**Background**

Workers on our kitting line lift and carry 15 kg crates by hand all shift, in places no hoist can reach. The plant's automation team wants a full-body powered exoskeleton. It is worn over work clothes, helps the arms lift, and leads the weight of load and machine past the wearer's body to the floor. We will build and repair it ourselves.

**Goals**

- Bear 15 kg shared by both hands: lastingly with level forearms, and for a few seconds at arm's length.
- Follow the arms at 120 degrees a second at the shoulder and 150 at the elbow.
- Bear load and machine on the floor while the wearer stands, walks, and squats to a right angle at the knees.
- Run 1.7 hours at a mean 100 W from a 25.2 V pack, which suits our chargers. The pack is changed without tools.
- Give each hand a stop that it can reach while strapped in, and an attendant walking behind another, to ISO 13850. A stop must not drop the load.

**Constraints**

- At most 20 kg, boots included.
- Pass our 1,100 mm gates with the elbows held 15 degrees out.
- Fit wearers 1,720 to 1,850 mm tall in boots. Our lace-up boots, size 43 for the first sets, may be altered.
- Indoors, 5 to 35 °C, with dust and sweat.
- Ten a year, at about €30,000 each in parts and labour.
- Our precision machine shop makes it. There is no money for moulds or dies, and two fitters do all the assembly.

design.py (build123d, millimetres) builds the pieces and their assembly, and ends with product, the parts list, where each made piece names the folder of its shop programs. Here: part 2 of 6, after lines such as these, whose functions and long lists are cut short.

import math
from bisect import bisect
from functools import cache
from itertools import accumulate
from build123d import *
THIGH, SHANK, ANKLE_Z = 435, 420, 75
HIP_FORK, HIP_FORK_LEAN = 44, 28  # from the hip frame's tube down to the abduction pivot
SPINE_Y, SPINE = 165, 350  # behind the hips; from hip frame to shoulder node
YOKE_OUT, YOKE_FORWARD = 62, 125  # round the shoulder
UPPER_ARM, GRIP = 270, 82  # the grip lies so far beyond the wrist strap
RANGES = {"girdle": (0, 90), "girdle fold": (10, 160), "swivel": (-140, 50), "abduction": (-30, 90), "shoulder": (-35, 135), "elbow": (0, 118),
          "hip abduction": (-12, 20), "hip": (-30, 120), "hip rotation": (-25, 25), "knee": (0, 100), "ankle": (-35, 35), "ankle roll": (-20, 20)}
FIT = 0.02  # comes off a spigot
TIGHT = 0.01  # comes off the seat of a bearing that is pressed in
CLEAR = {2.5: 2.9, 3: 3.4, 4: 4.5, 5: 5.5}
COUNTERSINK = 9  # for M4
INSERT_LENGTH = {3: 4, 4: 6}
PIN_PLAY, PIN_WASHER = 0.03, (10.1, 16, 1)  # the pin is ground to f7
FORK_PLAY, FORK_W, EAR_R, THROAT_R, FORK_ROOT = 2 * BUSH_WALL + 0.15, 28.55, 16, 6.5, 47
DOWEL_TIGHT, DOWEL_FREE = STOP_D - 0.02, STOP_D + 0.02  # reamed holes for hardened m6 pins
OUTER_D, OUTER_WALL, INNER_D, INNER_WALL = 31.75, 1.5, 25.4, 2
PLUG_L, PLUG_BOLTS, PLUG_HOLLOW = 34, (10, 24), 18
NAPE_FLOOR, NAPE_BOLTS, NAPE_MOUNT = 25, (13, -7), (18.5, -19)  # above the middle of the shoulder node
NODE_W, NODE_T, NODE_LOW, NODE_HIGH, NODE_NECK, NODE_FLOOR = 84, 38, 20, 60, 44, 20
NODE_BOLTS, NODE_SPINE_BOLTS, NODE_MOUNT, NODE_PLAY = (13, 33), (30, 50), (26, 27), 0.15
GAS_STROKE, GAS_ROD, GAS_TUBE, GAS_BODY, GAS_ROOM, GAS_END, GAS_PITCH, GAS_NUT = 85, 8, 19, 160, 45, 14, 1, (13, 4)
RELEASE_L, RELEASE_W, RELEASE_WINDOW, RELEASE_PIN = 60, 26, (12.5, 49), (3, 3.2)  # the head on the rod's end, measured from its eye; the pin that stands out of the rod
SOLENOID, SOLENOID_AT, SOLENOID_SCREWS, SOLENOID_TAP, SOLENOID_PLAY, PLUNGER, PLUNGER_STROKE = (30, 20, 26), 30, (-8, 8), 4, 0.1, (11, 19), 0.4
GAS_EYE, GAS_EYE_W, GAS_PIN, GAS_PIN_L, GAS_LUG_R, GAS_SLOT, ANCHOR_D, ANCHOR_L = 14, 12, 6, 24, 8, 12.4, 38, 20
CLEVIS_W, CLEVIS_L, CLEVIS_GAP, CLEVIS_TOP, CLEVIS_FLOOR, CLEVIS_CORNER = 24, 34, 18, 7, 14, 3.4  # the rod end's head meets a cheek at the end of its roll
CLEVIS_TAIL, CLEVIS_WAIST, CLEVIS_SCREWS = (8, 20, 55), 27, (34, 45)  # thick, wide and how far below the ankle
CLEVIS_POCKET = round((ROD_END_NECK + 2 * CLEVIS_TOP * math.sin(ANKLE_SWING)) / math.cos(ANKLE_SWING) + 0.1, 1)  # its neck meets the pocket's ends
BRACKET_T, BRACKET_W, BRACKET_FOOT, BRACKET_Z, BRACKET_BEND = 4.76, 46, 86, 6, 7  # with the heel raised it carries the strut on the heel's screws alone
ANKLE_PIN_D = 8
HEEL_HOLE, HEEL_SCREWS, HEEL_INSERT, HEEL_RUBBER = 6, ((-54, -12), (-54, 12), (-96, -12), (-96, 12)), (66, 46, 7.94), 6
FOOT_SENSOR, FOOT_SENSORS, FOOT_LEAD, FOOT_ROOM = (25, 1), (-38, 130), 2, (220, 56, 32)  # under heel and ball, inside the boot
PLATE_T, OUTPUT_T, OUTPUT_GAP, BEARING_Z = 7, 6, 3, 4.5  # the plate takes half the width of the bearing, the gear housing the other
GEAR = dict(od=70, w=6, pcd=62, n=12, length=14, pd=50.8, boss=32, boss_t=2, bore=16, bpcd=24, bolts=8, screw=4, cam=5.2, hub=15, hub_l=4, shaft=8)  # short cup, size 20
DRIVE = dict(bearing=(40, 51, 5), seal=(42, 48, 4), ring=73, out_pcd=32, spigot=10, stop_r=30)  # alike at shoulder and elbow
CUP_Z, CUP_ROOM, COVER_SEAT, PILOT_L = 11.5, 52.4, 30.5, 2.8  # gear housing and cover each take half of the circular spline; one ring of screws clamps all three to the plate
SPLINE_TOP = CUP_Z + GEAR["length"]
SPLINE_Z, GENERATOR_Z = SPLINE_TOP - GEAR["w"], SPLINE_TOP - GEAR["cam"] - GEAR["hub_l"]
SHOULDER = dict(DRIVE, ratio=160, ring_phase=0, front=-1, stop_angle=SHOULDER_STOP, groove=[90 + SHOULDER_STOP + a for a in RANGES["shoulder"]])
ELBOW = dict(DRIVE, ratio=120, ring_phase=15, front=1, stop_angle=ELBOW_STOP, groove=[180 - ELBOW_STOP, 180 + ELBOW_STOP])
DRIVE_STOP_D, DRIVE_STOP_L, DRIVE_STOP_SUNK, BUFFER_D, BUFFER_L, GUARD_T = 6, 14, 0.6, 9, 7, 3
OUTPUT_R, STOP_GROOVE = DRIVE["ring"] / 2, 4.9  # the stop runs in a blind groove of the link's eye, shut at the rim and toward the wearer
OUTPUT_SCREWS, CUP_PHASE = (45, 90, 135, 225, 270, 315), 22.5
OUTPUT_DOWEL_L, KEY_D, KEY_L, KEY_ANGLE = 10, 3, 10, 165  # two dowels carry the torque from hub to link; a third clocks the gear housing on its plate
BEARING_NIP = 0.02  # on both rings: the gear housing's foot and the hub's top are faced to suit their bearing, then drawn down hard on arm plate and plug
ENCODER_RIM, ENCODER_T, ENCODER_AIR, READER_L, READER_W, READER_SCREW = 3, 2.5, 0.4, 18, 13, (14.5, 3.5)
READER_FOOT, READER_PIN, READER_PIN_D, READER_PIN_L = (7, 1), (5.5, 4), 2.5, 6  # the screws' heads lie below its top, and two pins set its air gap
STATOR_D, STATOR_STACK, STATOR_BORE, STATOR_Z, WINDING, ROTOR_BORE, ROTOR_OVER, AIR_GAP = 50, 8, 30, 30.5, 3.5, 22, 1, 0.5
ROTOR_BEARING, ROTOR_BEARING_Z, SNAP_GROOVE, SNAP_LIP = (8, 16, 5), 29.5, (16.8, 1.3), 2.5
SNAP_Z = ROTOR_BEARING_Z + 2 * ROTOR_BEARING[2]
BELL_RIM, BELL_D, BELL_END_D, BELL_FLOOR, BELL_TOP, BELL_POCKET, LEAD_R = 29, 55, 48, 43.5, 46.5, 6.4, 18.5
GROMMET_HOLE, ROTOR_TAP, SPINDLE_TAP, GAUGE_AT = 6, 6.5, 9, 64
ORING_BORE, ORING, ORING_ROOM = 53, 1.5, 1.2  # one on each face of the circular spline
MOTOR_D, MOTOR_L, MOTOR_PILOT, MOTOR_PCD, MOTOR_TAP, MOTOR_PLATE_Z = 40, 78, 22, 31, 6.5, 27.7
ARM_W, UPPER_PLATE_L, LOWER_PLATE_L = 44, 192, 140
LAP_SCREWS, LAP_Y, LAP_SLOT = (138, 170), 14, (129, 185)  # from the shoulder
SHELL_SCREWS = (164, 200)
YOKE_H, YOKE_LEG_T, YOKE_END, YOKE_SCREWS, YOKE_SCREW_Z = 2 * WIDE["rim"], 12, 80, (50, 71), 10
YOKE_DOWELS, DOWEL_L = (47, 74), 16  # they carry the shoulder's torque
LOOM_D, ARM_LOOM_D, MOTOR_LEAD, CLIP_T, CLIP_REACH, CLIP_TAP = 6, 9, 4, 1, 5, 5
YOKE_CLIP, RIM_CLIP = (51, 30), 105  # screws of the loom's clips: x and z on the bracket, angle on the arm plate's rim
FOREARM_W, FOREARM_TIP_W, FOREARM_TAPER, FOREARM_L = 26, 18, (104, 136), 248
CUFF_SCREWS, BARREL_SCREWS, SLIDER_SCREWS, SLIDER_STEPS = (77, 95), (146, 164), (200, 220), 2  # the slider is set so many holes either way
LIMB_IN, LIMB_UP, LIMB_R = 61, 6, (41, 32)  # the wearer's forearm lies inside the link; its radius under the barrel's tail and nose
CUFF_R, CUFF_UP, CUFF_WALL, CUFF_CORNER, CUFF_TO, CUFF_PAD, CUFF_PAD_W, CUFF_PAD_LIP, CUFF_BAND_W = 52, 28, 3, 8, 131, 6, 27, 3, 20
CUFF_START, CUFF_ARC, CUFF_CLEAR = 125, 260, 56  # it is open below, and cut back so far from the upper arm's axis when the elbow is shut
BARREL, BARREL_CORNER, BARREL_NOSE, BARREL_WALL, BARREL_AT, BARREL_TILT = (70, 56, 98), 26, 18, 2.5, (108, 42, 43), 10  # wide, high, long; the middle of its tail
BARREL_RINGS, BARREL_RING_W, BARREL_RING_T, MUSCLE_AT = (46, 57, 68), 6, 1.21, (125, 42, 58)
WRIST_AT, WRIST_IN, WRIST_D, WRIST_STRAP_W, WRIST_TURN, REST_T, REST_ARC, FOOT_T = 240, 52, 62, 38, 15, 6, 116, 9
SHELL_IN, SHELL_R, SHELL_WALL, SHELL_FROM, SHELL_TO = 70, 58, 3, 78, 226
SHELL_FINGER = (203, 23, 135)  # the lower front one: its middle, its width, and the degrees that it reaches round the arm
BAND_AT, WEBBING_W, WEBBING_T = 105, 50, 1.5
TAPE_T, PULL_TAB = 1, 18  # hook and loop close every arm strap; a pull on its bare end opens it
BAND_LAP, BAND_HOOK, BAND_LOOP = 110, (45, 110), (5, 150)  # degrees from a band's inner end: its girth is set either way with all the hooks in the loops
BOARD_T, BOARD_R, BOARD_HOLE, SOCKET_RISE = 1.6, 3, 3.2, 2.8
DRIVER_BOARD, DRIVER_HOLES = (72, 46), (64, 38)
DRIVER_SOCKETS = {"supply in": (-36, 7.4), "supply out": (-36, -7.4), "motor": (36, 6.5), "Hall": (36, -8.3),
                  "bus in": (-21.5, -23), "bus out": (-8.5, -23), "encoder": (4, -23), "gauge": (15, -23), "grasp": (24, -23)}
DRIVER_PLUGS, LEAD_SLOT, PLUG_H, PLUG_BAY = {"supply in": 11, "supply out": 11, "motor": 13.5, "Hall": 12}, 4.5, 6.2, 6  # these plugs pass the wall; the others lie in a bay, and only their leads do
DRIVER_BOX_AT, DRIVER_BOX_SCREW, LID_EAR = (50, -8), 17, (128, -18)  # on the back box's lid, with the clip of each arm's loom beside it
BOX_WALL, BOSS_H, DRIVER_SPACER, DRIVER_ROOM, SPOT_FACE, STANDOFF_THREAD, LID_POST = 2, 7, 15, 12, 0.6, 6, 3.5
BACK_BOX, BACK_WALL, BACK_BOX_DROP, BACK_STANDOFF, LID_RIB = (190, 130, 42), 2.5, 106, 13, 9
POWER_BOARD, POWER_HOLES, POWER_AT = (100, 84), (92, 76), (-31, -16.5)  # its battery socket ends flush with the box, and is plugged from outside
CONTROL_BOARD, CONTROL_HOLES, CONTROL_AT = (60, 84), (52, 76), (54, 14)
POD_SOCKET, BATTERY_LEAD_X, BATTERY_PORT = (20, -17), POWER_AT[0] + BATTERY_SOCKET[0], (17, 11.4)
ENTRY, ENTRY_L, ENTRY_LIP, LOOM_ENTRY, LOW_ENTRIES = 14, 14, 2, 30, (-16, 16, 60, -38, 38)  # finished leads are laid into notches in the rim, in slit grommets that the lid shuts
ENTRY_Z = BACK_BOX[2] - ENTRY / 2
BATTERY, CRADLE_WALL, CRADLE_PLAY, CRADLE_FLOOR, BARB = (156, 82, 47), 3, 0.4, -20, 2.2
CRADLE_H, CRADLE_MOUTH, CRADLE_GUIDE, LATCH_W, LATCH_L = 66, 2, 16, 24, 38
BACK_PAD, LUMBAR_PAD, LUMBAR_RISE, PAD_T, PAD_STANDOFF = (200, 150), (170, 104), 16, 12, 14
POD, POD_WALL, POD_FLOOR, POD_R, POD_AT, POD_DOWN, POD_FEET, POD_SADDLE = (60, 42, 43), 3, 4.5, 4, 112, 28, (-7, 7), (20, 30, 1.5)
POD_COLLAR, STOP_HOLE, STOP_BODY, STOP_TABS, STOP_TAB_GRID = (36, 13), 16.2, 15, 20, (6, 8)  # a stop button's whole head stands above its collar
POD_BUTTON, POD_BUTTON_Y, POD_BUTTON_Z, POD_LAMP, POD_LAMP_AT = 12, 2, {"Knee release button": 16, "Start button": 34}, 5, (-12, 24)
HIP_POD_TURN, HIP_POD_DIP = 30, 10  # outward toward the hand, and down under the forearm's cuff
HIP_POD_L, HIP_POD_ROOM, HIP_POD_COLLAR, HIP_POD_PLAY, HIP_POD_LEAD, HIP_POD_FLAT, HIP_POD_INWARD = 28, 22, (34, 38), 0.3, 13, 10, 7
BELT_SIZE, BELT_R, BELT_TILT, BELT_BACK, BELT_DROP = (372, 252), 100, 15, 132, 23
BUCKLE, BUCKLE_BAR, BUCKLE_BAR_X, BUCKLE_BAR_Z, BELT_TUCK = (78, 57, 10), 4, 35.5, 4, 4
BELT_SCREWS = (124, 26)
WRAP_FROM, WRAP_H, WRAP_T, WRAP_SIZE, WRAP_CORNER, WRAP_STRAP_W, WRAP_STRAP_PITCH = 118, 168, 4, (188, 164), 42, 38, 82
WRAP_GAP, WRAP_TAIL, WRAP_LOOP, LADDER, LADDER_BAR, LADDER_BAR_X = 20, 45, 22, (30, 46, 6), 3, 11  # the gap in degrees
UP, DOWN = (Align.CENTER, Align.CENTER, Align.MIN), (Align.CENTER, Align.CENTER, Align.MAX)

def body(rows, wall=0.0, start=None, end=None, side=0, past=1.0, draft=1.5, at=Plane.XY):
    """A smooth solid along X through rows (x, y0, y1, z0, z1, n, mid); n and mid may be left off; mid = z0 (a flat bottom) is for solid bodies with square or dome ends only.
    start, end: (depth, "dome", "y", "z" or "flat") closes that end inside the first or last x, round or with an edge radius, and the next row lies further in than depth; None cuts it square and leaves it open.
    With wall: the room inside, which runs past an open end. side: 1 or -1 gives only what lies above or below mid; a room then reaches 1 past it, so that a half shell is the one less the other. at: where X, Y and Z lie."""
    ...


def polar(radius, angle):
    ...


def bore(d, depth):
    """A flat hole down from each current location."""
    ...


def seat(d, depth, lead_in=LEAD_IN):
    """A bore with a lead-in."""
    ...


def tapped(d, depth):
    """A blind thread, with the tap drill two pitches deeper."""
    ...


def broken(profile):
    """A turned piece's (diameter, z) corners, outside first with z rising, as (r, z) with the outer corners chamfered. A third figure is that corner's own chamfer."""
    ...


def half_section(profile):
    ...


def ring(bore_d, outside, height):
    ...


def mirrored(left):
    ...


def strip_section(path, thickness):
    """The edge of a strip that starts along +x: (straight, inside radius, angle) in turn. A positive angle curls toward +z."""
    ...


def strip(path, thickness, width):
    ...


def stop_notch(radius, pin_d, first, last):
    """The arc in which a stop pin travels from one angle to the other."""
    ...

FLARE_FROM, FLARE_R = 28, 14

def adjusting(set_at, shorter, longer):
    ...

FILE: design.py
def make_release_head():
    """Screwed on the gas spring's rod, which comes from -x; it carries the lower eye, and holds the solenoid over the rod's release pin"""
    low, high = RELEASE_WINDOW
    with BuildPart() as head:
        with BuildSketch() as outline:
            Polygon((-RELEASE_L, -RELEASE_W / 2), (2 - low, -RELEASE_W / 2), polar(GAS_LUG_R, -65), polar(GAS_LUG_R, 65), (2 - low, RELEASE_W / 2), (-RELEASE_L, RELEASE_W / 2), align=None)
            fillet([v for v in outline.vertices() if v.X < 0], 4)
            Circle(GAS_LUG_R)
            with Locations((-(low + high) / 2, 0)):
                RectangleRounded(high - low, SOLENOID[1] + 2 * SOLENOID_PLAY, 2.2, mode=Mode.SUBTRACT)
        extrude(amount=GAS_EYE_W / 2, both=True)
        Hole(GAS_PIN / 2 + PIN_PLAY / 2)
        with Locations(Plane((-RELEASE_L, 0, 0), z_dir=(-1, 0, 0))):
            bore(GAS_ROD, RELEASE_L - high)
        with Locations(*(Plane((x - SOLENOID_AT, RELEASE_W / 2, 0), z_dir=(0, 1, 0)) for x in SOLENOID_SCREWS)):
            bore(CLEAR[3], RELEASE_W / 2)
    return head.part


def make_ankle_clevis():
    """A slim socket round the rod end, whose walls are the ankle's stops; its tail is screwed to the boot bracket. The origin is the ankle's centre."""
    (thick, wide, low), side, end, under = CLEVIS_TAIL, CLEVIS_W / 2, CLEVIS_L / 2, CLEVIS_FLOOR + 1
    with BuildPart() as clevis:
        with BuildSketch(Plane.YZ) as flank:
            Polygon((-wide / 2, -low), (wide / 2, -low), (wide / 2, -CLEVIS_WAIST), (end, -under), (end, CLEVIS_TOP), (-end, CLEVIS_TOP), (-end, -under), (-wide / 2, -CLEVIS_WAIST), align=None)
            fillet([v for v in flank.vertices() if v.Y < 0], THROAT_R)
        extrude(amount=side, both=True)
        with BuildSketch(Plane.XZ) as front:
            Polygon((-side, -low - 1), (thick - side, -low - 1), (thick - side, -CLEVIS_WAIST), (side + 1, -under), (side + 1, CLEVIS_TOP), (-side, CLEVIS_TOP), align=None)
            fillet(front.vertices().sort_by_distance((thick - side, -CLEVIS_WAIST))[0], THROAT_R)
        extrude(amount=CLEVIS_L, both=True, mode=Mode.INTERSECT)
        with BuildSketch(Plane.XY.offset(-CLEVIS_FLOOR)):
            RectangleRounded(CLEVIS_GAP, CLEVIS_POCKET, CLEVIS_CORNER)
        extrude(amount=CLEVIS_FLOOR + CLEVIS_TOP, mode=Mode.SUBTRACT)
        with Locations(Plane.YZ.offset(side)):
            seat(ANKLE_PIN_D - FIT, CLEVIS_W)
        with Locations(*(Plane((-side, 0, -z), z_dir=(-1, 0, 0)) for z in CLEVIS_SCREWS)):
            bore(5, thick)
    return clevis.part


def bracket_upright():
    half, top = CLEVIS_TAIL[1] / 2, -CLEVIS_SCREWS[0] + 9
    with BuildSketch() as upright:
        Polygon((-BRACKET_W / 2, -BRACKET_LEG), (BRACKET_W / 2, -BRACKET_LEG), (BRACKET_W / 2, 14 - BRACKET_LEG), (half, top), (-half, top), (-BRACKET_W / 2, 14 - BRACKET_LEG), align=None)
        fillet([v for v in upright.vertices() if v.Y > 1 - BRACKET_LEG], 5)
        with Locations(*((0, -z) for z in CLEVIS_SCREWS)):
            Circle(CLEAR[5] / 2, mode=Mode.SUBTRACT)
    return upright.sketch


BRACKET_LEG = ANKLE_Z - BRACKET_Z - BRACKET_T - BRACKET_BEND


def make_boot_bracket():
    """The origin is the ankle's centre; the foot reaches under the heel."""
    with BuildPart() as bracket:
        extrude(Plane.YZ.offset(-CLEVIS_W / 2) * bracket_upright(), -BRACKET_T)
        foot = Plane((-CLEVIS_W / 2, 0, -BRACKET_LEG), (0, 0, -1), (-1, 0, 0))
        extrude(foot * strip_section([(0, BRACKET_BEND, 90), (BRACKET_FOOT, 0, 0)], BRACKET_T), BRACKET_W / 2, both=True)
        with Locations(*((x, y, -BRACKET_LEG) for x, y in HEEL_SCREWS)):
            bore(HEEL_HOLE, BRACKET_BEND + BRACKET_T)
    return bracket.part


def make_bracket_tread():
    """Takes the strut's load straight to the floor"""
    with BuildPart() as tread:
        with BuildSketch():
            with Locations((-CLEVIS_W / 2 - BRACKET_T - BRACKET_BEND - BRACKET_FOOT / 2, 0)):
                RectangleRounded(BRACKET_FOOT, BRACKET_W, 2)
            with Locations(*HEEL_SCREWS):
                Circle(5.5, mode=Mode.SUBTRACT)
        extrude(amount=BRACKET_Z)
    return tread.part


HEEL_MIDDLE = sum(x for x, _ in HEEL_SCREWS) / len(HEEL_SCREWS)


def make_heel_insert():
    """Slides into a slot in the heel; the screws clamp the rubber between it and the bracket"""
    with BuildPart() as insert:
        with BuildSketch():
            with Locations((HEEL_MIDDLE, 0)):
                RectangleRounded(*HEEL_INSERT[:2], 5)
        extrude(amount=HEEL_INSERT[2])
        with Locations(*HEEL_SCREWS):
            Hole(2.5)
    return insert.part


# ================================================================ Drives
def reader_holes(drive, at):
    start = drive["seal"][0] / 2 + ENCODER_RIM + ENCODER_AIR
    return [(start + at[0], s * at[1]) for s in (-1, 1)]


def inside_corners(face):
    return [v for v in face.vertices() if sum(face.is_inside(Vector(v) + polar(0.2, a)) for a in range(5, 360, 10)) > 19]


def arm_plate(drive, length):
    """Adds a plate along +x whose eye seats the drive's output bearing. Of the holes for stop pin and clocking dowel, one serves the left arm, one the right."""
    with BuildSketch() as outline:
        Circle(OUTPUT_R)
        Rectangle(length, ARM_W, align=(Align.MIN, Align.CENTER))
        fillet(inside_corners(outline.face()), FLARE_R)
        fillet(outline.vertices().group_by(Axis.X)[-1], 6)
    extrude(outline.sketch, PLATE_T)
    with Locations((0, 0, PLATE_T)):
        seat(drive["bearing"][1] - TIGHT, PLATE_T - BEARING_Z)
        bore(drive["seal"][1], PLATE_T)
        with PolarLocations(GEAR["pcd"] / 2, GEAR["n"], drive["ring_phase"]):
            bore(3, PLATE_T)
        with Locations(*(polar(drive["stop_r"], s * drive["stop_angle"]) for s in (-1, 1))):
            seat(DRIVE_STOP_D - FIT, PLATE_T)
        with Locations(*(polar(GEAR["pcd"] / 2, a) for a in {s * (KEY_ANGLE + drive["ring_phase"]) % 360 for s in (-1, 1)})):
            seat(KEY_D - FIT, PLATE_T)
        for at, d in ((READER_SCREW, 2.5), (READER_PIN, READER_PIN_D - FIT)):
            with Locations(*reader_holes(drive, at)):
                bore(d, PLATE_T)


RIM_CLIPS = [Plane((*polar(SHOULDER["ring"] / 2, a), PLATE_T / 2), (0, 0, 1), polar(1, a)) for a in (-RIM_CLIP, RIM_CLIP)]  # one for each arm


def make_upper_arm_plate():
    with BuildPart() as plate:
        arm_plate(SHOULDER, UPPER_PLATE_L)
        with BuildSketch():
            for y in (-LAP_Y, LAP_Y):  # the arm's length is set in these
                SlotCenterPoint((sum(LAP_SLOT) / 2, y), (LAP_SLOT[1], y), CLEAR[5])
            SlotCenterPoint((sum(LAP_SLOT) / 2 - 3, 0), (LAP_SLOT[1] - 6, 0), 11)
            SlotCenterPoint((82, 0), (104, 0), 17)
        extrude(amount=PLATE_T, mode=Mode.SUBTRACT)
        with Locations(*RIM_CLIPS):
            tapped(3, CLIP_TAP)
    return plate.part


def make_elbow_plate():
    with BuildPart() as plate:
        arm_plate(ELBOW, LOWER_PLATE_L)
        with BuildSketch():
            SlotCenterPoint((54, 0), (56, 0), 14)
            SlotCenterPoint((88, 0), (92, 0), 11)
        extrude(amount=PLATE_T, mode=Mode.SUBTRACT)
        with Locations(*((UPPER_ARM - x, y) for x in LAP_SCREWS for y in (-LAP_Y, LAP_Y))):
            Hole(2.5)
        with Locations(*((UPPER_ARM - x, 0) for x in SHELL_SCREWS)):
            Hole(CLEAR[4] / 2)
    return plate.part


def output_link(drive, *edge):
    """Adds a link along +x whose eye is dowelled and screwed to the drive's hub, which lies under z = 0. edge: (x, width) along it."""
    with BuildSketch() as outline:
        side = [(0, edge[0][1]), *edge]
        Polygon(*((x, -w / 2) for x, w in side), *((x, w / 2) for x, w in side[::-1]), align=None)
        Circle(OUTPUT_R)
        fillet([v for v in outline.vertices() if 0 < v.X < edge[-1][0] - 1], 20)
        fillet(outline.vertices().group_by(Axis.X)[-1], 5)
    extrude(outline.sketch, OUTPUT_T)
    extrude(stop_notch(drive["stop_r"], BUFFER_D, *drive["groove"]), STOP_GROOVE, (0, 0, 1), mode=Mode.SUBTRACT)
    with PolarLocations(drive["out_pcd"] / 2, 2):
        with Locations(-Plane.XY):
            seat(DOWEL_FREE, OUTPUT_T)
    with Locations((0, 0, OUTPUT_T)):
        bore(drive["spigot"], OUTPUT_T)
        with Locations(*(polar(drive["out_pcd"] / 2, a) for a in OUTPUT_SCREWS)):
            CounterSinkHole(CLEAR[4] / 2, COUNTERSINK / 2, counter_sink_angle=90)


@cache
def make_shoulder_plate():
    with BuildPart() as plate:
        output_link(SHOULDER, (YOKE_FORWARD - YOKE_SCREWS[0] + 9, YOKE_H))
        with Locations(*((YOKE_FORWARD - x, y) for x in YOKE_SCREWS for y in (-YOKE_SCREW_Z, YOKE_SCREW_Z))):
            Hole(CLEAR[5] / 2)
        with Locations(*((YOKE_FORWARD - x, 0) for x in YOKE_DOWELS)):
            Hole(DOWEL_FREE / 2)
    return plate.part


def make_shoulder_plate_right():
    return mirrored(make_shoulder_plate())


def make_forearm_link():
    settings = sorted({x for screw in SLIDER_SCREWS for x in adjusting(screw, SLIDER_STEPS, SLIDER_STEPS)})
    with BuildPart() as link:
        output_link(ELBOW, (FOREARM_TAPER[0], FOREARM_W), (FOREARM_TAPER[1], FOREARM_TIP_W), (FOREARM_L, FOREARM_TIP_W))
        with Locations(*((x, 0) for x in (*CUFF_SCREWS, *BARREL_SCREWS, *settings))):
            Hole(CLEAR[4] / 2)
    return link.part


def spline_seat(face, way):
    """The corners of a housing round one half of the circular spline, from its lip inward to the O-ring's recess."""
    recess = ORING_BORE + 2 * ORING
    return [(GEAR["od"], face - way * PILOT_L), (GEAR["od"], face), (recess, face, 0.2), (recess, face + way * ORING_ROOM)]


def drive_profiles():
    """Hub, centring plug and gear housing of both drives. The plug's flange clamps the bearing's inner ring, and its step frees the cup's diaphragm"""
    (journal, outside, width), (track, shoulder, _), spigot = DRIVE["bearing"], DRIVE["seal"], DRIVE["spigot"]
    top, under, nose = BEARING_Z + width, CUP_Z - 0.5, CUP_Z + 1.5
    hub = [(spigot, -OUTPUT_GAP), (track, -OUTPUT_GAP, 0.6), (track, BEARING_Z, 0.1), (journal, BEARING_Z), (journal, top - BEARING_NIP), (spigot, top - BEARING_NIP)]
    plug = [(0, -OUTPUT_GAP - 4), (spigot - FIT, -OUTPUT_GAP - 4), (spigot - FIT, top), (track + 1.5, top, 0.2), (track + 1.5, under, 0.2), (GEAR["boss"], under), (GEAR["boss"], CUP_Z, 0.2),
            (GEAR["bore"] - FIT, CUP_Z), (GEAR["bore"] - FIT, nose), (0, nose)]
    gear = [(outside, PLATE_T), (DRIVE["ring"], PLATE_T), (DRIVE["ring"], SPLINE_Z + PILOT_L), *spline_seat(SPLINE_Z, -1), (CUP_ROOM, SPLINE_Z - ORING_ROOM, 0), (CUP_ROOM, under),
            (shoulder, under), (shoulder, top - BEARING_NIP, 0.1), (outside, top - BEARING_NIP)]
    return hub, plug, gear


def cover_profiles():
    """The shoulder's low cone round its motor, and the elbow's flat plate under its motor."""
    lip, recess, stack = (DRIVE["ring"], SPLINE_TOP - PILOT_L), SPLINE_TOP + ORING_ROOM, STATOR_Z + STATOR_STACK
    mouth, *inside = spline_seat(SPLINE_TOP, 1)
    bell = [mouth, lip, (DRIVE["ring"], BELL_RIM), (BELL_D, BELL_FLOOR), (BELL_END_D, BELL_TOP), (ROTOR_BEARING[0], BELL_TOP), (ROTOR_BEARING[0], BELL_FLOOR, 0),
            (STATOR_D - 1.6, BELL_FLOOR), (STATOR_D - 1.6, stack, 0), (STATOR_D + 0.05, stack), (STATOR_D + 0.05, recess), *inside[::-1]]
    plate = [mouth, lip, (DRIVE["ring"], COVER_SEAT, 2), (MOTOR_PILOT, COVER_SEAT), (MOTOR_PILOT, MOTOR_PLATE_Z), (CUP_ROOM, MOTOR_PLATE_Z), (CUP_ROOM, recess, 0), *inside[::-1]]
    return bell, plate


def rotor_profiles():
    """Rotor shaft, the fixed spindle that it turns on, and the spindle's foot"""
    (journal, outside, _), nose, top, magnets = ROTOR_BEARING, GENERATOR_Z + 0.3, SNAP_Z, STATOR_Z - ROTOR_OVER
    shaft = [(0, nose), (GEAR["shaft"] - 0.01, nose), (GEAR["shaft"] - 0.01, SPLINE_TOP), (ROTOR_BORE + 2, SPLINE_TOP), (ROTOR_BORE + 2, magnets, 0), (ROTOR_BORE - 0.04, magnets),
             (ROTOR_BORE - 0.04, top + SNAP_LIP), (outside - TIGHT, top + SNAP_LIP), (outside - TIGHT, ROTOR_BEARING_Z), (14, ROTOR_BEARING_Z, 0), (14, ROTOR_BEARING_Z - 2), (0, ROTOR_BEARING_Z - 2)]
    spindle = [(0, ROTOR_BEARING_Z - 1.5), (10.4, ROTOR_BEARING_Z - 1.5), (10.4, ROTOR_BEARING_Z), (journal - 0.01, ROTOR_BEARING_Z), (journal - 0.01, BELL_TOP - 0.4), (0, BELL_TOP - 0.4)]
    foot = [(journal + 0.1, top, 0), (10.4, top, 0), (10.4, top + SNAP_LIP + 0.5), (18, top + SNAP_LIP + 0.5), (18, BELL_FLOOR), (journal + 0.1, BELL_FLOOR, 0)]
    return shaft, spindle, foot


DRIVE_HUB, CENTRING_PLUG, GEAR_HOUSING = drive_profiles()
SHOULDER_MOTOR_HOUSING, MOTOR_PLATE = cover_profiles()
ROTOR_SHAFT, MOTOR_SPINDLE, SPINDLE_FOOT = rotor_profiles()


def make_drive_hub():
    with BuildPart() as hub:
        revolve(half_section(DRIVE_HUB))
        with PolarLocations(GEAR["bpcd"] / 2, GEAR["bolts"], CUP_PHASE):
            Hole(GEAR["screw"] / 2)
        with Locations(*(polar(DRIVE["out_pcd"] / 2, a) for a in OUTPUT_SCREWS)):
            Hole(2)
        with PolarLocations(DRIVE["out_pcd"] / 2, 2):
            Hole(DOWEL_TIGHT / 2)
    return hub.part


def ring_holes():
    with Locations((0, 0, COVER_SEAT)):
        with PolarLocations(GEAR["pcd"] / 2, GEAR["n"]):
            bore(CLEAR[3], COVER_SEAT)


def make_gear_housing():
    with BuildPart() as housing:
        revolve(half_section(GEAR_HOUSING))
        ring_holes()
        with Locations(*(polar(GEAR["pcd"] / 2, s * KEY_ANGLE) for s in (-1, 1))):  # one for each arm
            Hole((KEY_D + FIT) / 2)
    return housing.part


def make_shoulder_motor_housing():
    with BuildPart() as housing:
        revolve(half_section(SHOULDER_MOTOR_HOUSING))
        ring_holes()
        with Locations((0, 0, BELL_TOP)):
            with PolarLocations(GEAR["pcd"] / 2, GEAR["n"]):
                bore(BELL_POCKET, BELL_TOP - COVER_SEAT)
        with Locations((LEAD_R, 0)):
            Hole(GROMMET_HOLE / 2)
    return housing.part


def make_rotor_shaft():
    with BuildPart() as shaft:
        revolve(half_section(ROTOR_SHAFT))
        with Locations((0, 0, SNAP_Z)):  # for the ring that bears the wave generator's pull
            Cylinder(SNAP_GROOVE[0] / 2, SNAP_GROOVE[1], align=UP, mode=Mode.SUBTRACT)
        with Locations(Plane((0, 0, ROTOR_SHAFT[0][1]), z_dir=(0, 0, -1))):
            tapped(3, ROTOR_TAP)
    return shaft.part


def make_motor_spindle():
    with BuildPart() as spindle:
        revolve(half_section(MOTOR_SPINDLE))
        with Locations((0, 0, MOTOR_SPINDLE[-1][1])):
            tapped(4, SPINDLE_TAP)
    return spindle.part


def make_spindle_foot():
    with BuildPart() as foot:
        revolve(half_section(SPINDLE_FOOT))
    return foot.part


def make_centring_plug():
    with BuildPart() as piece:
        revolve(half_section(CENTRING_PLUG))
        with PolarLocations(GEAR["bpcd"] / 2, GEAR["bolts"], CUP_PHASE):
            Hole(CLEAR[GEAR["screw"]] / 2)
    return piece.part


def make_motor_plate():
    with BuildPart() as plate:
        revolve(half_section(MOTOR_PLATE))
        ring_holes()
        with PolarLocations(MOTOR_PCD / 2, 4, 45):
            Hole(CLEAR[3] / 2)
    return plate.part


# ================================================================ Arm shells, cuffs and boxes, sintered in nylon
def insert_hole(d):
    """For a heat-set insert, with room under it for the screw's tip."""
    bore(d + 1, INSERT_LENGTH[d])
    bore(d + 0.4, INSERT_LENGTH[d] + 2)

@cache
def make_arm_shell():
    """In the shoulder drive's frame: x down the arm, y backward, z outward. Open toward the ribs by the arm's thickness, with a C cut from front and back."""
    rows = [(x, -r, r, -SHELL_IN - r, -SHELL_IN + r, 2) for x, r in ((SHELL_FROM, SHELL_R), (134, SHELL_R), (180, SHELL_R - 3), (SHELL_TO, SHELL_R - 8))]
    with BuildPart() as shell:
        add(body(rows, draft=0))
        with BuildSketch(Plane.XY.offset(-PLATE_T)):
            with Locations(*((x, 0) for x in SHELL_SCREWS)):
                RectangleRounded(20, 20, 5)
        extrude(amount=-20)
        add(body(rows, SHELL_WALL, draft=0), mode=Mode.SUBTRACT)
        with BuildPart(mode=Mode.INTERSECT):
            for way, finger in ((1, [(186, -48), (194, -118), (214, -118), (214, -50)]), (-1, [(170, -48), (190, -64), (212, -64)])):  # the short rear finger
                with BuildSketch(Plane.XZ) as outline:
                    Polygon((SHELL_FROM + 1, 0), (SHELL_FROM + 1, -50), (106, -100), (136, -100), (136, -48), *finger, (SHELL_TO - 1, -24), (SHELL_TO - 1, 0), align=None)
                    fillet([v for v in outline.vertices() if abs(v.Y + 48) < 0.1], 22)
                    fillet([v for v in outline.vertices() if v.Y < -99 or abs(v.Y + 64) < 0.1], 8)
                    fillet([v for v in outline.vertices() if abs(v.Y + 50) < 0.1], 25)
                extrude(amount=way * 2 * SHELL_R)
        middle, width, reach = SHELL_FINGER
        with BuildSketch(Pos(middle, 0, -SHELL_IN) * Rot(reach, 0, 0)):  # the lower front finger ends square to its wall, in a round tip
            with Locations((0, width / 2 - SHELL_R)):
                Rectangle(width + 8, 2 * SHELL_R)
            with Locations((0, width)):
                SlotOverall(2 * width, width, rotation=90, mode=Mode.SUBTRACT)
        extrude(amount=SHELL_R, mode=Mode.SUBTRACT)
        with Locations(*((x, 0, -PLATE_T) for x in SHELL_SCREWS)):
            insert_hole(4)
    return shell.part


def make_arm_shell_right():
    return mirrored(make_arm_shell())


# The forearm link's frame: x along it, y above it when the elbow is bent, z toward the wearer.
CUFF_AXIS = Plane((0, CUFF_UP, LIMB_IN), (0, 0, 1), (1, 0, 0))
BARREL_AXIS = Plane(BARREL_AT, (0, 0, 1), polar(1, BARREL_TILT))
WRIST_AXIS = Plane((WRIST_AT, 0, WRIST_IN), (0, 0, 1), (1, 0, 0))


def link_inserts(screws):
    with Locations(*(Plane((x, 0, OUTPUT_T), z_dir=(0, 0, -1)) for x in screws)):
        insert_hole(4)


@cache
def make_forearm_cuff():
    """A springy C that arches over the forearm and the barrel's tail; its band draws it shut."""
    with BuildPart() as cuff:
        with BuildSketch(Plane.XY.offset(OUTPUT_T)):  # foot on the link
            with Locations((sum(CUFF_SCREWS) / 2, 1)):
                RectangleRounded(32, 20, 5)
        extrude(amount=2 * FOOT_T)
        with Locations(CUFF_AXIS):
            Cylinder(CUFF_R + 1, CUFF_TO, align=UP, mode=Mode.SUBTRACT)
        with BuildSketch(CUFF_AXIS * Rot(0, 0, CUFF_START) * Plane.XZ.location):
            with Locations((CUFF_R, 0)):
                Rectangle(CUFF_WALL, CUFF_TO, align=Align.MIN)
        revolve(axis=Axis(CUFF_AXIS.origin, CUFF_AXIS.z_dir), revolution_arc=CUFF_ARC)
        split(bisect_by=Plane((0, 0, 0), z_dir=polar(1, 90 - RANGES["elbow"][1])).offset(CUFF_CLEAR))
        fillet([edge for edge in cuff.edges() if abs(edge.length - CUFF_WALL) < 0.5 and edge.center().X < CUFF_SCREWS[0] - 8], CUFF_CORNER)
        link_inserts(CUFF_SCREWS)
    return cuff.part


def make_forearm_cuff_right():
    return mirrored(make_forearm_cuff())


def barrel_body(inset):
    """Blunt at the nose, necked at the tail to lie in the cuff's lining, and hollowed underneath for the forearm."""
    (wide, high, length), lining, lip = BARREL, CUFF_R - CUFF_PAD - 0.5 - inset, CUFF_TO + CUFF_PAD_LIP + 1 + inset
    with BuildPart() as solid:
        with BuildSketch(BARREL_AXIS.offset(length - inset)):
            RectangleRounded(wide - 2 * inset, high - 2 * inset, BARREL_CORNER - inset)
        extrude(amount=-length - 10)
        fillet(solid.faces().sort_by(Axis.X)[-1].edges(), BARREL_NOSE - inset)
        split(bisect_by=Plane.YZ.offset(BARREL_AT[0]))
        with BuildSketch(CUFF_AXIS * Plane.XZ.location):
            Polygon((lining, 0), (2 * lining, 0), (2 * lining, lip + lining / 3), (lining, lip), align=None)
        revolve(axis=Axis(CUFF_AXIS.origin, CUFF_AXIS.z_dir), mode=Mode.SUBTRACT)
        with Locations(Plane((BARREL_AT[0], LIMB_UP, LIMB_IN), (0, -1, 0), (1, 0, 0))):
            Cone(LIMB_R[0] + inset, LIMB_R[1] + inset, length + 10, align=UP, mode=Mode.SUBTRACT)
    return solid.part


@cache
def make_forearm_barrel():
    """A hollow pod on top of the forearm, open at its tail. It holds a force sensor on the muscle, which swells when the hand grips."""
    with BuildPart() as barrel:
        add(barrel_body(0))
        with BuildSketch(Plane.XY.offset(OUTPUT_T)):  # foot on the link
            with Locations((sum(BARREL_SCREWS) / 2, -FOREARM_TIP_W / 2)):
                RectangleRounded(30, BARREL_AT[1] + FOREARM_TIP_W / 2 + 2, 5, align=(Align.CENTER, Align.MIN))
        extrude(amount=FOOT_T + 1)
        with Locations(Plane(MUSCLE_AT, z_dir=(0, 1, 0))):  # the sensor's seat
            Cylinder(FOOT_SENSOR[0] / 2 + 1, 6, align=UP)
        add(barrel_body(BARREL_WALL), mode=Mode.SUBTRACT)
        link_inserts(BARREL_SCREWS)
    return barrel.part


def make_forearm_barrel_right():
    return mirrored(make_forearm_barrel())


BARREL_FLATS = [size - 2 * BARREL_CORNER for size in BARREL[:2]]
HOOP_PATH = [(BARREL_FLATS[1], BARREL_CORNER, 90), (BARREL_FLATS[0], BARREL_CORNER, 90), (BARREL_FLATS[1], 0, 0)]


def make_barrel_hoop():
    return strip(HOOP_PATH, BARREL_RING_T, BARREL_RING_W)


@cache
def make_forearm_slider():
    """Set along the link, whose edges it grips; its rest curves under the wrist and carries the load."""
    inside, start, end = WRIST_D / 2 + WEBBING_T, SLIDER_SCREWS[0] - 7, WRIST_AT + WRIST_STRAP_W / 2
    with BuildPart() as slider:
        with BuildSketch(Plane.XY.offset(1)):
            with Locations(((start + end) / 2, 0)):
                RectangleRounded(end - start, FOREARM_TIP_W + 7, 2)
        extrude(amount=OUTPUT_T + FOOT_T + 1)
        chamfer(slider.edges().group_by(Axis.Z)[-1], 1.5)
        with BuildSketch(WRIST_AXIS * Rot(0, 0, 92 - WRIST_TURN) * Plane.XZ.location):
            with Locations((inside + REST_T / 2, 0)):
                RectangleRounded(REST_T, WRIST_STRAP_W - 4, 1.5)
        revolve(axis=Axis(WRIST_AXIS.origin, WRIST_AXIS.z_dir), revolution_arc=REST_ARC)
        Box(2 * end, FOREARM_TIP_W + 0.4, OUTPUT_T, align=UP, mode=Mode.SUBTRACT)
        link_inserts(SLIDER_SCREWS)
    return slider.part


def make_forearm_slider_right():
    return mirrored(make_forearm_slider())


DRIVER_BOX = (DRIVER_BOARD[0] + 2 + 2 * BOX_WALL, DRIVER_BOARD[1] + 2 + PLUG_BAY + 2 * BOX_WALL, BOSS_H + 2 * BOARD_T + DRIVER_SPACER + DRIVER_ROOM)
DRIVER_LEVELS = (BOSS_H, BOSS_H + BOARD_T + DRIVER_SPACER)
DRIVER_RIM = BOSS_H + BOARD_T
DRIVER_SPARE = ("supply out", "bus out", "grasp")  # sockets that stay empty on the upper board


def driver_port(drive, name):
    """The mouth of a socket in the box, and the way out of it."""
    x, y = DRIVER_SOCKETS[name]
    return Vector(x, y, DRIVER_LEVELS[drive == "shoulder"] + BOARD_T + SOCKET_RISE), Vector(int(2 * x / DRIVER_BOARD[0]), int(2 * y / DRIVER_BOARD[1]))


def driver_outline(z, inset=0):
    with BuildSketch(Plane.XY.offset(z)) as outline:
        with Locations((0, -PLUG_BAY / 2)):
            RectangleRounded(DRIVER_BOX[0] - 2 * inset, DRIVER_BOX[1] - 2 * inset, 6 - inset)
    return outline.sketch


def make_driver_box():
    """A tray that ends at the lower board: with the lid off, both boards and all their plugs stand free."""
    with BuildPart() as box:
        extrude(driver_outline(0), DRIVER_RIM - 0.2)
        extrude(driver_outline(BOX_WALL, BOX_WALL), DRIVER_RIM, mode=Mode.SUBTRACT)
        with GridLocations(*DRIVER_HOLES, 2, 2):
            Cylinder(3.75, BOSS_H, align=UP)
            with Locations((0, 0, BOSS_H)):
                insert_hole(3)
        with Locations(*((0, s * DRIVER_BOX_SCREW) for s in (-1, 1))):
            Hole(CLEAR[4] / 2)
    return box.part


def make_driver_lid():
    """A hood whose slots are open at the rim, so that it goes on and off over the plugged leads."""
    height = DRIVER_BOX[2] - DRIVER_RIM
    with BuildPart() as lid:
        extrude(driver_outline(DRIVER_RIM), height + BOX_WALL)
        chamfer(lid.edges().group_by(Axis.Z)[-1], 1)
        extrude(driver_outline(DRIVER_RIM, BOX_WALL), height, mode=Mode.SUBTRACT)
        low, high = DRIVER_SOCKETS["Hall"][1] + DRIVER_PLUGS["Hall"] / 2, DRIVER_SOCKETS["motor"][1] - DRIVER_PLUGS["motor"] / 2
        with BuildSketch(Plane((DRIVER_BOX[0] / 2, high, DRIVER_RIM), (1, 0, 0), (0, -1, 0))):  # a rib on the post between these two slots
            Polygon((0, 0), (LID_POST, height / 2), (LID_POST, height), (0, height + 1), align=None)
        extrude(amount=high - low)
        for name in DRIVER_SOCKETS:
            mouth, out = driver_port("elbow" if name in DRIVER_SPARE else "shoulder", name)
            with BuildSketch(Plane(mouth + (0, 0, PLUG_H / 2), (0, 0, 1), out)):
                RectangleRounded(height, DRIVER_PLUGS.get(name, LEAD_SLOT), 1, align=(Align.MAX, Align.CENTER))
            extrude(amount=PLUG_BAY + 2 * BOX_WALL, mode=Mode.SUBTRACT)
        with Locations((0, 0, DRIVER_BOX[2] + BOX_WALL)):
            with GridLocations(*DRIVER_HOLES, 2, 2):
                bore(CLEAR[3], BOX_WALL)
                bore(6.2, SPOT_FACE)
    return lid.part


# ================================================================ Back unit. x across, y up, z away from the node
LID_SCREWS = (BACK_BOX[0] - 13, BACK_BOX[1] - 13)
BOX_MOUNT = (NAPE_MOUNT[0], BACK_BOX_DROP + NAPE_MOUNT[1])
SWITCH_AT = (0, 44)
LOOM_ENTRIES = [Plane((s * BACK_BOX[0] / 2, LOOM_ENTRY, ENTRY_Z), (0, 0, 1), (s, 0, 0)) for s in (-1, 1)]
LEAD_ENTRIES = [Plane((x, -BACK_BOX[1] / 2, ENTRY_Z), (0, 0, 1), (0, -1, 0)) for x in LOW_ENTRIES]
BATTERY_INLET = Plane((BATTERY_LEAD_X, -BACK_BOX[1] / 2, BOSS_H + 1 + BOARD_T + 5), (1, 0, 0), (0, -1, 0))
MOUNT_GRIP, MOUNT_SLEEVE = 6, 7


def mounting_feet(at, height, radius=10):
    """Two feet that stand on a node, clear of its bolts."""
    with Locations(*((s * at[0], at[1]) for s in (-1, 1))):
        Cylinder(radius, height, align=UP)


def mounting_holes(at, head=10.5):
    with Locations(*((s * at[0], at[1], MOUNT_GRIP) for s in (-1, 1))):
        bore(MOUNT_SLEEVE + 0.3, MOUNT_GRIP)
        Cylinder(head / 2, 100, align=UP, mode=Mode.SUBTRACT)


def make_back_box():
    length, width, height = BACK_BOX
    floor = Plane.XY.offset(BACK_STANDOFF)
    with BuildPart() as box:
        with BuildSketch(floor):
            RectangleRounded(length, width, 9)
        extrude(amount=height)
        with BuildSketch(floor.offset(BACK_WALL)):
            RectangleRounded(length - 2 * BACK_WALL, width - 2 * BACK_WALL, 6.5)
            with GridLocations(*LID_SCREWS, 2, 2):
                Circle(5, mode=Mode.SUBTRACT)
        extrude(amount=height, mode=Mode.SUBTRACT)
        with BuildSketch():  # it hangs on two arms, below the girdle links
            for x in (-BOX_MOUNT[0], BOX_MOUNT[0]):
                SlotCenterPoint((x, width / 2 - 5), (x, BOX_MOUNT[1]), 17)
        extrude(amount=BACK_STANDOFF)
        with Locations((0, 8 - width / 2, BACK_STANDOFF)):  # rests on the spine
            Box(16, 12, BACK_STANDOFF + (NODE_T - OUTER_D) / 2 - 0.1, align=DOWN)
        mounting_holes(BOX_MOUNT)
        for at, holes in ((POWER_AT, POWER_HOLES), (CONTROL_AT, CONTROL_HOLES)):
            with Locations((*at, BACK_STANDOFF + BOSS_H + 1)):
                with GridLocations(*holes, 2, 2):
                    Cylinder(3.75, BOSS_H, align=DOWN)
                    insert_hole(3)
        with Locations(floor.offset(height)):
            with GridLocations(*LID_SCREWS, 2, 2):
                insert_hole(3)
        with Locations(*(floor.location * entry.location for entry in LOOM_ENTRIES + LEAD_ENTRIES)):
            Box(ENTRY, ENTRY, BACK_WALL, align=DOWN, mode=Mode.SUBTRACT)
        with Locations(floor.location * BATTERY_INLET.location):  # for an XT60
            Box(*BATTERY_PORT, BACK_WALL, align=DOWN, mode=Mode.SUBTRACT)
    return box.part


LID_BOSSES = [(s * DRIVER_BOX_AT[0] + k * DRIVER_BOX_SCREW, DRIVER_BOX_AT[1]) for s in (-1, 1) for k in (-1, 1)] + [(s * LID_EAR[0], LID_EAR[1]) for s in (-1, 1)]


def make_back_lid():
    """Carries the two driver boxes, and on an ear at each side the clip of that arm's loom."""
    with BuildPart() as lid:
        with BuildSketch() as outline:
            RectangleRounded(*BACK_BOX[:2], 9)
            with Locations((0, LID_EAR[1])):
                SlotCenterToCenter(2 * LID_EAR[0], 32)
            fillet(inside_corners(outline.face()), FLARE_R)
        extrude(amount=BACK_WALL)
        chamfer(lid.edges().group_by(Axis.Z)[-1], 1)
        with GridLocations(48, 1, 2, 1):  # ribs
            Box(2, BACK_BOX[1] - BACK_WALL - ENTRY_L - 1, LID_RIB, align=DOWN)
        Box(BACK_BOX[0] - 2 * BACK_WALL - 1, 2, LID_RIB, align=DOWN)
        with BuildSketch(Plane.XZ.offset(-LID_EAR[1])):  # a gusset under each ear bears on the box's side
            Polygon((BACK_BOX[0] / 2 + 0.3, 0), (BACK_BOX[0] / 2 + 0.3, -2 * LID_RIB), (LID_EAR[0], -BOSS_H / 2), (LID_EAR[0], 0), align=None)
            mirror(about=Plane.YZ)
        extrude(amount=BACK_WALL / 2, both=True)
        with Locations(*LID_BOSSES):
            Cylinder(5, BOSS_H, align=DOWN)
            with Locations((0, 0, BACK_WALL)):
                insert_hole(4)
        with GridLocations(*LID_SCREWS, 2, 2):
            Hole(CLEAR[3] / 2 + 0.2)
        with Locations(SWITCH_AT):
            Hole(10.1)
        with BuildSketch():  # vents
            with Locations((0, -46), (0, -18), (0, 16), (-54, 48), (54, 48)):
                with GridLocations(1, 6, 1, 4):
                    SlotOverall(36, 2.5)
        extrude(amount=BACK_WALL, mode=Mode.SUBTRACT)
    return lid.part


def make_battery_cradle():
    length, height, depth = (v + 2 * CRADLE_PLAY for v in BATTERY)
    middle, top, rim = BACK_STANDOFF + CRADLE_WALL + depth / 2, CRADLE_FLOOR + BATTERY[1] + CRADLE_PLAY, CRADLE_FLOOR - CRADLE_WALL + CRADLE_H
    inside, outside, root = middle - depth / 2, middle + depth / 2, top - LATCH_L
    with BuildPart() as cradle:
        with Locations((0, rim, middle)):
            Box(length + 2 * CRADLE_WALL, CRADLE_H, depth + 2 * CRADLE_WALL, align=(Align.CENTER, Align.MAX, Align.CENTER))
        fillet(cradle.edges().filter_by(Axis.Y), 4)
        with Locations((0, CRADLE_FLOOR, middle)):
            Box(length, height, depth, align=(Align.CENTER, Align.MIN, Align.CENTER), mode=Mode.SUBTRACT)
        fillet([edge for edge in cradle.edges().filter_by(Axis.Y) if abs(abs(edge.center().X) - length / 2) < 0.01], 4)
        chamfer(cradle.faces().sort_by(Axis.Y)[-1].inner_wires()[0].edges(), CRADLE_MOUTH)
        with BuildSketch(Plane.YZ):  # the wall opposite the latch guides the pack before that meets the barb
            Polygon((root, BACK_STANDOFF), (top + CRADLE_GUIDE, BACK_STANDOFF), (top + CRADLE_GUIDE, inside - CRADLE_MOUTH), (top + CRADLE_GUIDE - 6, inside), (root, inside), align=None)
        extrude(amount=length / 4, both=True)
        with Locations(*((s * (LATCH_W / 2 + 1), root, outside) for s in (-1, 1))):  # frees the latch
            Box(2, LATCH_L, 10, align=(Align.CENTER, Align.MIN, Align.CENTER), mode=Mode.SUBTRACT)
        with BuildSketch(Plane.YZ):  # latch, with a lead-in over its barb
            Polygon((root, outside), (top, outside), (top, outside - BARB), (top + 1, outside - BARB), (top + 9, outside + 1.5), (top + 9, outside + CRADLE_WALL), (root, outside + CRADLE_WALL), align=None)
        extrude(amount=LATCH_W / 2, both=True)
        mounting_feet(NODE_MOUNT, BACK_STANDOFF)
        with Locations((0, -14, 0)):  # bears on the node's lower edge
            Box(60, 6, BACK_STANDOFF, align=UP)
        mounting_holes(NODE_MOUNT)
    return cradle.part


PAD_MOUNT = (NAPE_MOUNT[0], 61)


def make_back_plate():
    with BuildPart() as plate:
        with BuildSketch(Plane.XY.offset(PAD_STANDOFF)):
            RectangleRounded(*BACK_PAD, 40)
            with GridLocations(120, 56, 2, 2):
                Circle(17, mode=Mode.SUBTRACT)
        extrude(amount=-4)
        with Locations((0, 0, PAD_STANDOFF)):
            with GridLocations(2 * PAD_MOUNT[0], 1, 2, 1):
                Box(4, BACK_PAD[1] - 10, 10, align=DOWN)
            Box(2 * PAD_MOUNT[0], 12, 10, align=DOWN)
            Box(16, 12, PAD_STANDOFF + (NODE_T - INNER_D) / 2 - 0.1, align=DOWN)  # bears on the spine
        mounting_feet(PAD_MOUNT, PAD_STANDOFF)
        mounting_holes(PAD_MOUNT)
    return plate.part


BELT_SEAT = Plane((0, -BELT_DROP, SPINE_Y - NODE_T / 2 - BELT_BACK)).rotated((BELT_TILT, 0, 0))  # the belt dips toward its buckle


def make_lumbar_plate():
    with BuildPart() as plate:
        mounting_feet(NODE_MOUNT, 36, 13)
        with Locations((0, -14, 0)):
            Box(60, 6, 30, align=UP)
        split(bisect_by=BELT_SEAT, keep=Keep.BOTTOM)
        with BuildSketch(BELT_SEAT):
            with Locations((0, LUMBAR_RISE)):
                RectangleRounded(*LUMBAR_PAD, 25)
        extrude(amount=-6)
        with Locations(BELT_SEAT):
            with GridLocations(*BELT_SCREWS, 2, 2):
                Cylinder(6, 9, align=DOWN)
                insert_hole(4)
        mounting_holes(NODE_MOUNT, 16)
    return plate.part


POD_TOP = POD[1] / 2 - POD[0]  # from the stop button
POD_SCREWS = [(POD_TOP + POD_R, POD[1] / 2 - POD_R), (POD[1] / 2 - POD_R, POD_R - POD[1] / 2)]
POD_LEAD = Plane((POD_TOP + POD_WALL, POD_LAMP_AT[0], 11), (0, 0, 1), (-1, 0, 0))
POD_LIGHT = Plane((POD_TOP + POD_WALL, *POD_LAMP_AT), (0, 0, 1), (-1, 0, 0))
POD_BUTTONS = {name: Plane((POD_TOP, POD_BUTTON_Y, z), (0, 1, 0), (-1, 0, 0)) for name, z in POD_BUTTON_Z.items()}


def pod_outline(inset=0):
    with BuildSketch() as outline:
        with Locations((POD_TOP + POD[0] / 2, 0)):
            RectangleRounded(POD[0] - 2 * inset, POD[1] - 2 * inset, POD_R - inset)
    return outline.sketch


def make_stop_pod():
    """Sits on the hip frame behind the right hip; x points down. Its top carries the start button, the knees' release and the lamp."""
    with BuildPart() as pod:
        extrude(pod_outline(), POD[2])
        with BuildSketch(Plane.XY.offset(POD_FLOOR)):
            add(pod_outline(POD_WALL))
            with Locations(*POD_SCREWS):
                Circle(POD_R, mode=Mode.SUBTRACT)
        extrude(amount=POD[2], mode=Mode.SUBTRACT)
        with Locations(*((x, y, POD[2]) for x, y in POD_SCREWS)):
            insert_hole(3)
        with Locations((-POD_DOWN, 0)):  # saddle on the tube
            Box(*POD_SADDLE[:2], POD_SADDLE[2] + 3.5, align=DOWN)
            with Locations((0, 0, -POD_SADDLE[2] - INNER_D / 2)):
                Cylinder(INNER_D / 2, POD[1], rotation=(90, 0, 0), mode=Mode.SUBTRACT)
        with Locations(*((-POD_DOWN, y, POD_FLOOR) for y in POD_FEET)):
            bore(CLEAR[5], INNER_D)
        for hole, d in ((POD_LEAD.offset(POD_WALL), GROMMET_HOLE), (POD_LIGHT.offset(POD_WALL), POD_LAMP + 0.2), *((button, POD_BUTTON + 0.2) for button in POD_BUTTONS.values())):
            with Locations(hole):
                bore(d, POD_WALL)
    return pod.part


def make_stop_plate():
    """A low collar keeps straps and clothes from under the button's head."""
    inside, height = POD_COLLAR
    with BuildPart() as plate:
        extrude(pod_outline(), BOX_WALL)
        with Locations((0, 0, BOX_WALL)):
            add(ring(inside, POD[1] - 1, height))
        fillet(plate.edges().group_by(Axis.Z)[-1], 1)
        Hole(STOP_HOLE / 2)
        with Locations(*POD_SCREWS):
            Hole(CLEAR[3] / 2)
    return plate.part


# The hip pod's frame: its origin on the hip fork's front face, on the frame tube's axis; x outward, y backward, z up.
HIP_POD_AXIS = Plane(Rot(0, 0, HIP_POD_TURN) * Rot(90 + HIP_POD_DIP, 0, 0))
HIP_POD_OUTLET = HIP_POD_AXIS.location * Plane((0, -HIP_POD_ROOM / 2, HIP_POD_LEAD), (1, 0, 0), (0, -1, 0)).location


def hip_pod_section(d, top):
    """Round, with a flat underneath for the grommet."""
    with BuildSketch(HIP_POD_AXIS.offset(top)) as outline:
        Circle(d / 2)
        Rectangle(HIP_POD_FLAT, d / 2, align=(Align.CENTER, Align.MAX))
    return outline.sketch


@cache
def make_hip_stop_pod():
    """A hood over the hip fork, held by the fork's two bolts. The fork's face shuts its neck and takes the blow on the button"""
    face, hood_r, (inside, outside) = Plane.XZ.offset(HIP_POD_PLAY), EAR_R + HIP_POD_PLAY + POD_WALL, HIP_POD_COLLAR
    with BuildPart() as pod:
        extrude(hip_pod_section(HIP_POD_ROOM + 2 * POD_WALL, HIP_POD_L), -HIP_POD_L - EAR_R)
        split(bisect_by=face)
        with BuildSketch(face):  # flange
            Circle(hood_r)
        extrude(amount=POD_WALL)
        with BuildSketch(HIP_POD_AXIS.offset(HIP_POD_L) * Plane.XZ.location):  # panel and collar
            Polygon(*broken([(0, -POD_WALL), (outside, -POD_WALL, 1), (outside, POD_COLLAR[1], 0.6), (inside, POD_COLLAR[1], 0.6), (inside, 0), (0, 0)]), align=None)
        revolve(axis=Axis(HIP_POD_AXIS.origin, HIP_POD_AXIS.z_dir))
        for radius, start, inward in ((EAR_R + HIP_POD_PLAY, 0, HIP_POD_INWARD), (INNER_D / 2, FORK_W + 2 * HIP_POD_PLAY, hood_r)):  # hood over the fork, saddle on the tube
            with BuildSketch(face.offset(-start)):
                Circle(hood_r)
                Circle(radius, mode=Mode.SUBTRACT)
                with Locations((-inward, polar(EAR_R, HIP_FORK_LEAN)[1])):
                    Rectangle(2 * hood_r, hood_r, align=Align.MIN, mode=Mode.INTERSECT)
            extrude(amount=start - FORK_W - PLUG_L)
        chamfer(pod.faces().sort_by(Axis.Y)[-1].edges().sort_by(SortBy.LENGTH)[-1], 1)
        extrude(hip_pod_section(HIP_POD_ROOM, HIP_POD_L - POD_WALL), -HIP_POD_L - 2 * (FORK_W + PLUG_L), mode=Mode.SUBTRACT)  # on past the saddle, for the nut and its tube spanner
        with Locations(HIP_POD_AXIS.offset(HIP_POD_L)):
            seat(STOP_HOLE, POD_WALL)
        with Locations(HIP_POD_OUTLET * Pos(0, 0, POD_WALL)):
            bore(GROMMET_HOLE, POD_WALL)
        with Locations(*((0, FORK_W + y, INNER_D / 2 + MOUNT_GRIP) for y in PLUG_BOLTS)):
            seat(MOUNT_SLEEVE + 0.3, 2 * MOUNT_GRIP)
            Cylinder(BUTTON_HEAD[5][0] / 2 + 0.5, POD_WALL, align=UP, mode=Mode.SUBTRACT)
    return pod.part


def make_hip_stop_pod_right():
    return mirrored(make_hip_stop_pod())


def board(size, holes):
    with BuildPart() as piece:
        with BuildSketch():
            RectangleRounded(*size, BOARD_R)
        extrude(amount=BOARD_T)
        with GridLocations(*holes, 2, 2):
            Hole(BOARD_HOLE / 2)
    return piece.part


def make_driver_board():
    return board(DRIVER_BOARD, DRIVER_HOLES)


def make_power_board():
    return board(POWER_BOARD, POWER_HOLES)


def make_controller_board():
    return board(CONTROL_BOARD, CONTROL_HOLES)


# ================================================================ Harness
LAP_STEP = WEBBING_T + 2 * TAPE_T


def lapped(radius):
    """Once round, up over its own start and both tapes, and on to its pull tab."""
    return [(0, radius, 270), (LAP_STEP, radius, 90), (0, radius + LAP_STEP, BAND_LAP), (PULL_TAB, 0, 0)]


def band_tape(radius, width, span, layer):
    """The loops lie on the band's first turn (layer 0), the hooks under its end (layer 1)."""
    return strip([(0, radius + WEBBING_T + layer * TAPE_T, span[1] - span[0])], TAPE_T, width)


BELT_FRONT = BELT_SIZE[0] / 2 - BELT_R - BUCKLE_BAR_X
BELT_SIDE, BELT_REAR = BELT_SIZE[1] - 2 * BELT_R, BELT_SIZE[0] - 2 * BELT_R
BELT_PATH = [(BELT_TUCK, BUCKLE_BAR / 2, -180), (BELT_FRONT, BELT_R, 90), (BELT_SIDE, BELT_R, 90), (BELT_REAR, BELT_R, 90), (BELT_SIDE, BELT_R, 90),
             (BELT_FRONT, BUCKLE_BAR / 2, -180), (BELT_TUCK, 0, 0)]
BELT_MIDDLE = Pos(BELT_TUCK + BUCKLE_BAR_X, 0, -BUCKLE_BAR)  # on its outer face, between its two loops round the buckle's bars
WRAP_FLAT = WRAP_SIZE[0] - WRAP_CORNER - WRAP_SIZE[1] / 2
WRAP_PATH = [(WRAP_FLAT - 1, WRAP_CORNER, 90), (WRAP_SIZE[1] - 2 * WRAP_CORNER, WRAP_CORNER, 90), (WRAP_FLAT, WRAP_SIZE[1] / 2, 180 - WRAP_GAP)]
WRAP_SPLIT = (2 * (WRAP_FLAT - 3), 36)  # between the two fingers at the front
WRAP_STRAP_PATH = [(WRAP_TAIL, LADDER_BAR / 2, 180), (9, WRAP_SIZE[1] / 2 + WRAP_T, -WRAP_GAP - 55)]  # from its free end, round the buckle's bar and over the gap
BUCKLE_LOOP_PATH = [(WRAP_LOOP, LADDER_BAR / 2, 180), (WRAP_LOOP, 0, 0)]
BANDS = {"Left arm band": (SHELL_R, WEBBING_W), "Right arm band": (SHELL_R - SHELL_WALL - WEBBING_T - LAP_STEP, WEBBING_W), "Cuff band": (CUFF_R + CUFF_WALL, CUFF_BAND_W),
         "Wrist strap": (WRIST_D / 2, WRIST_STRAP_W)}  # inside radius, width
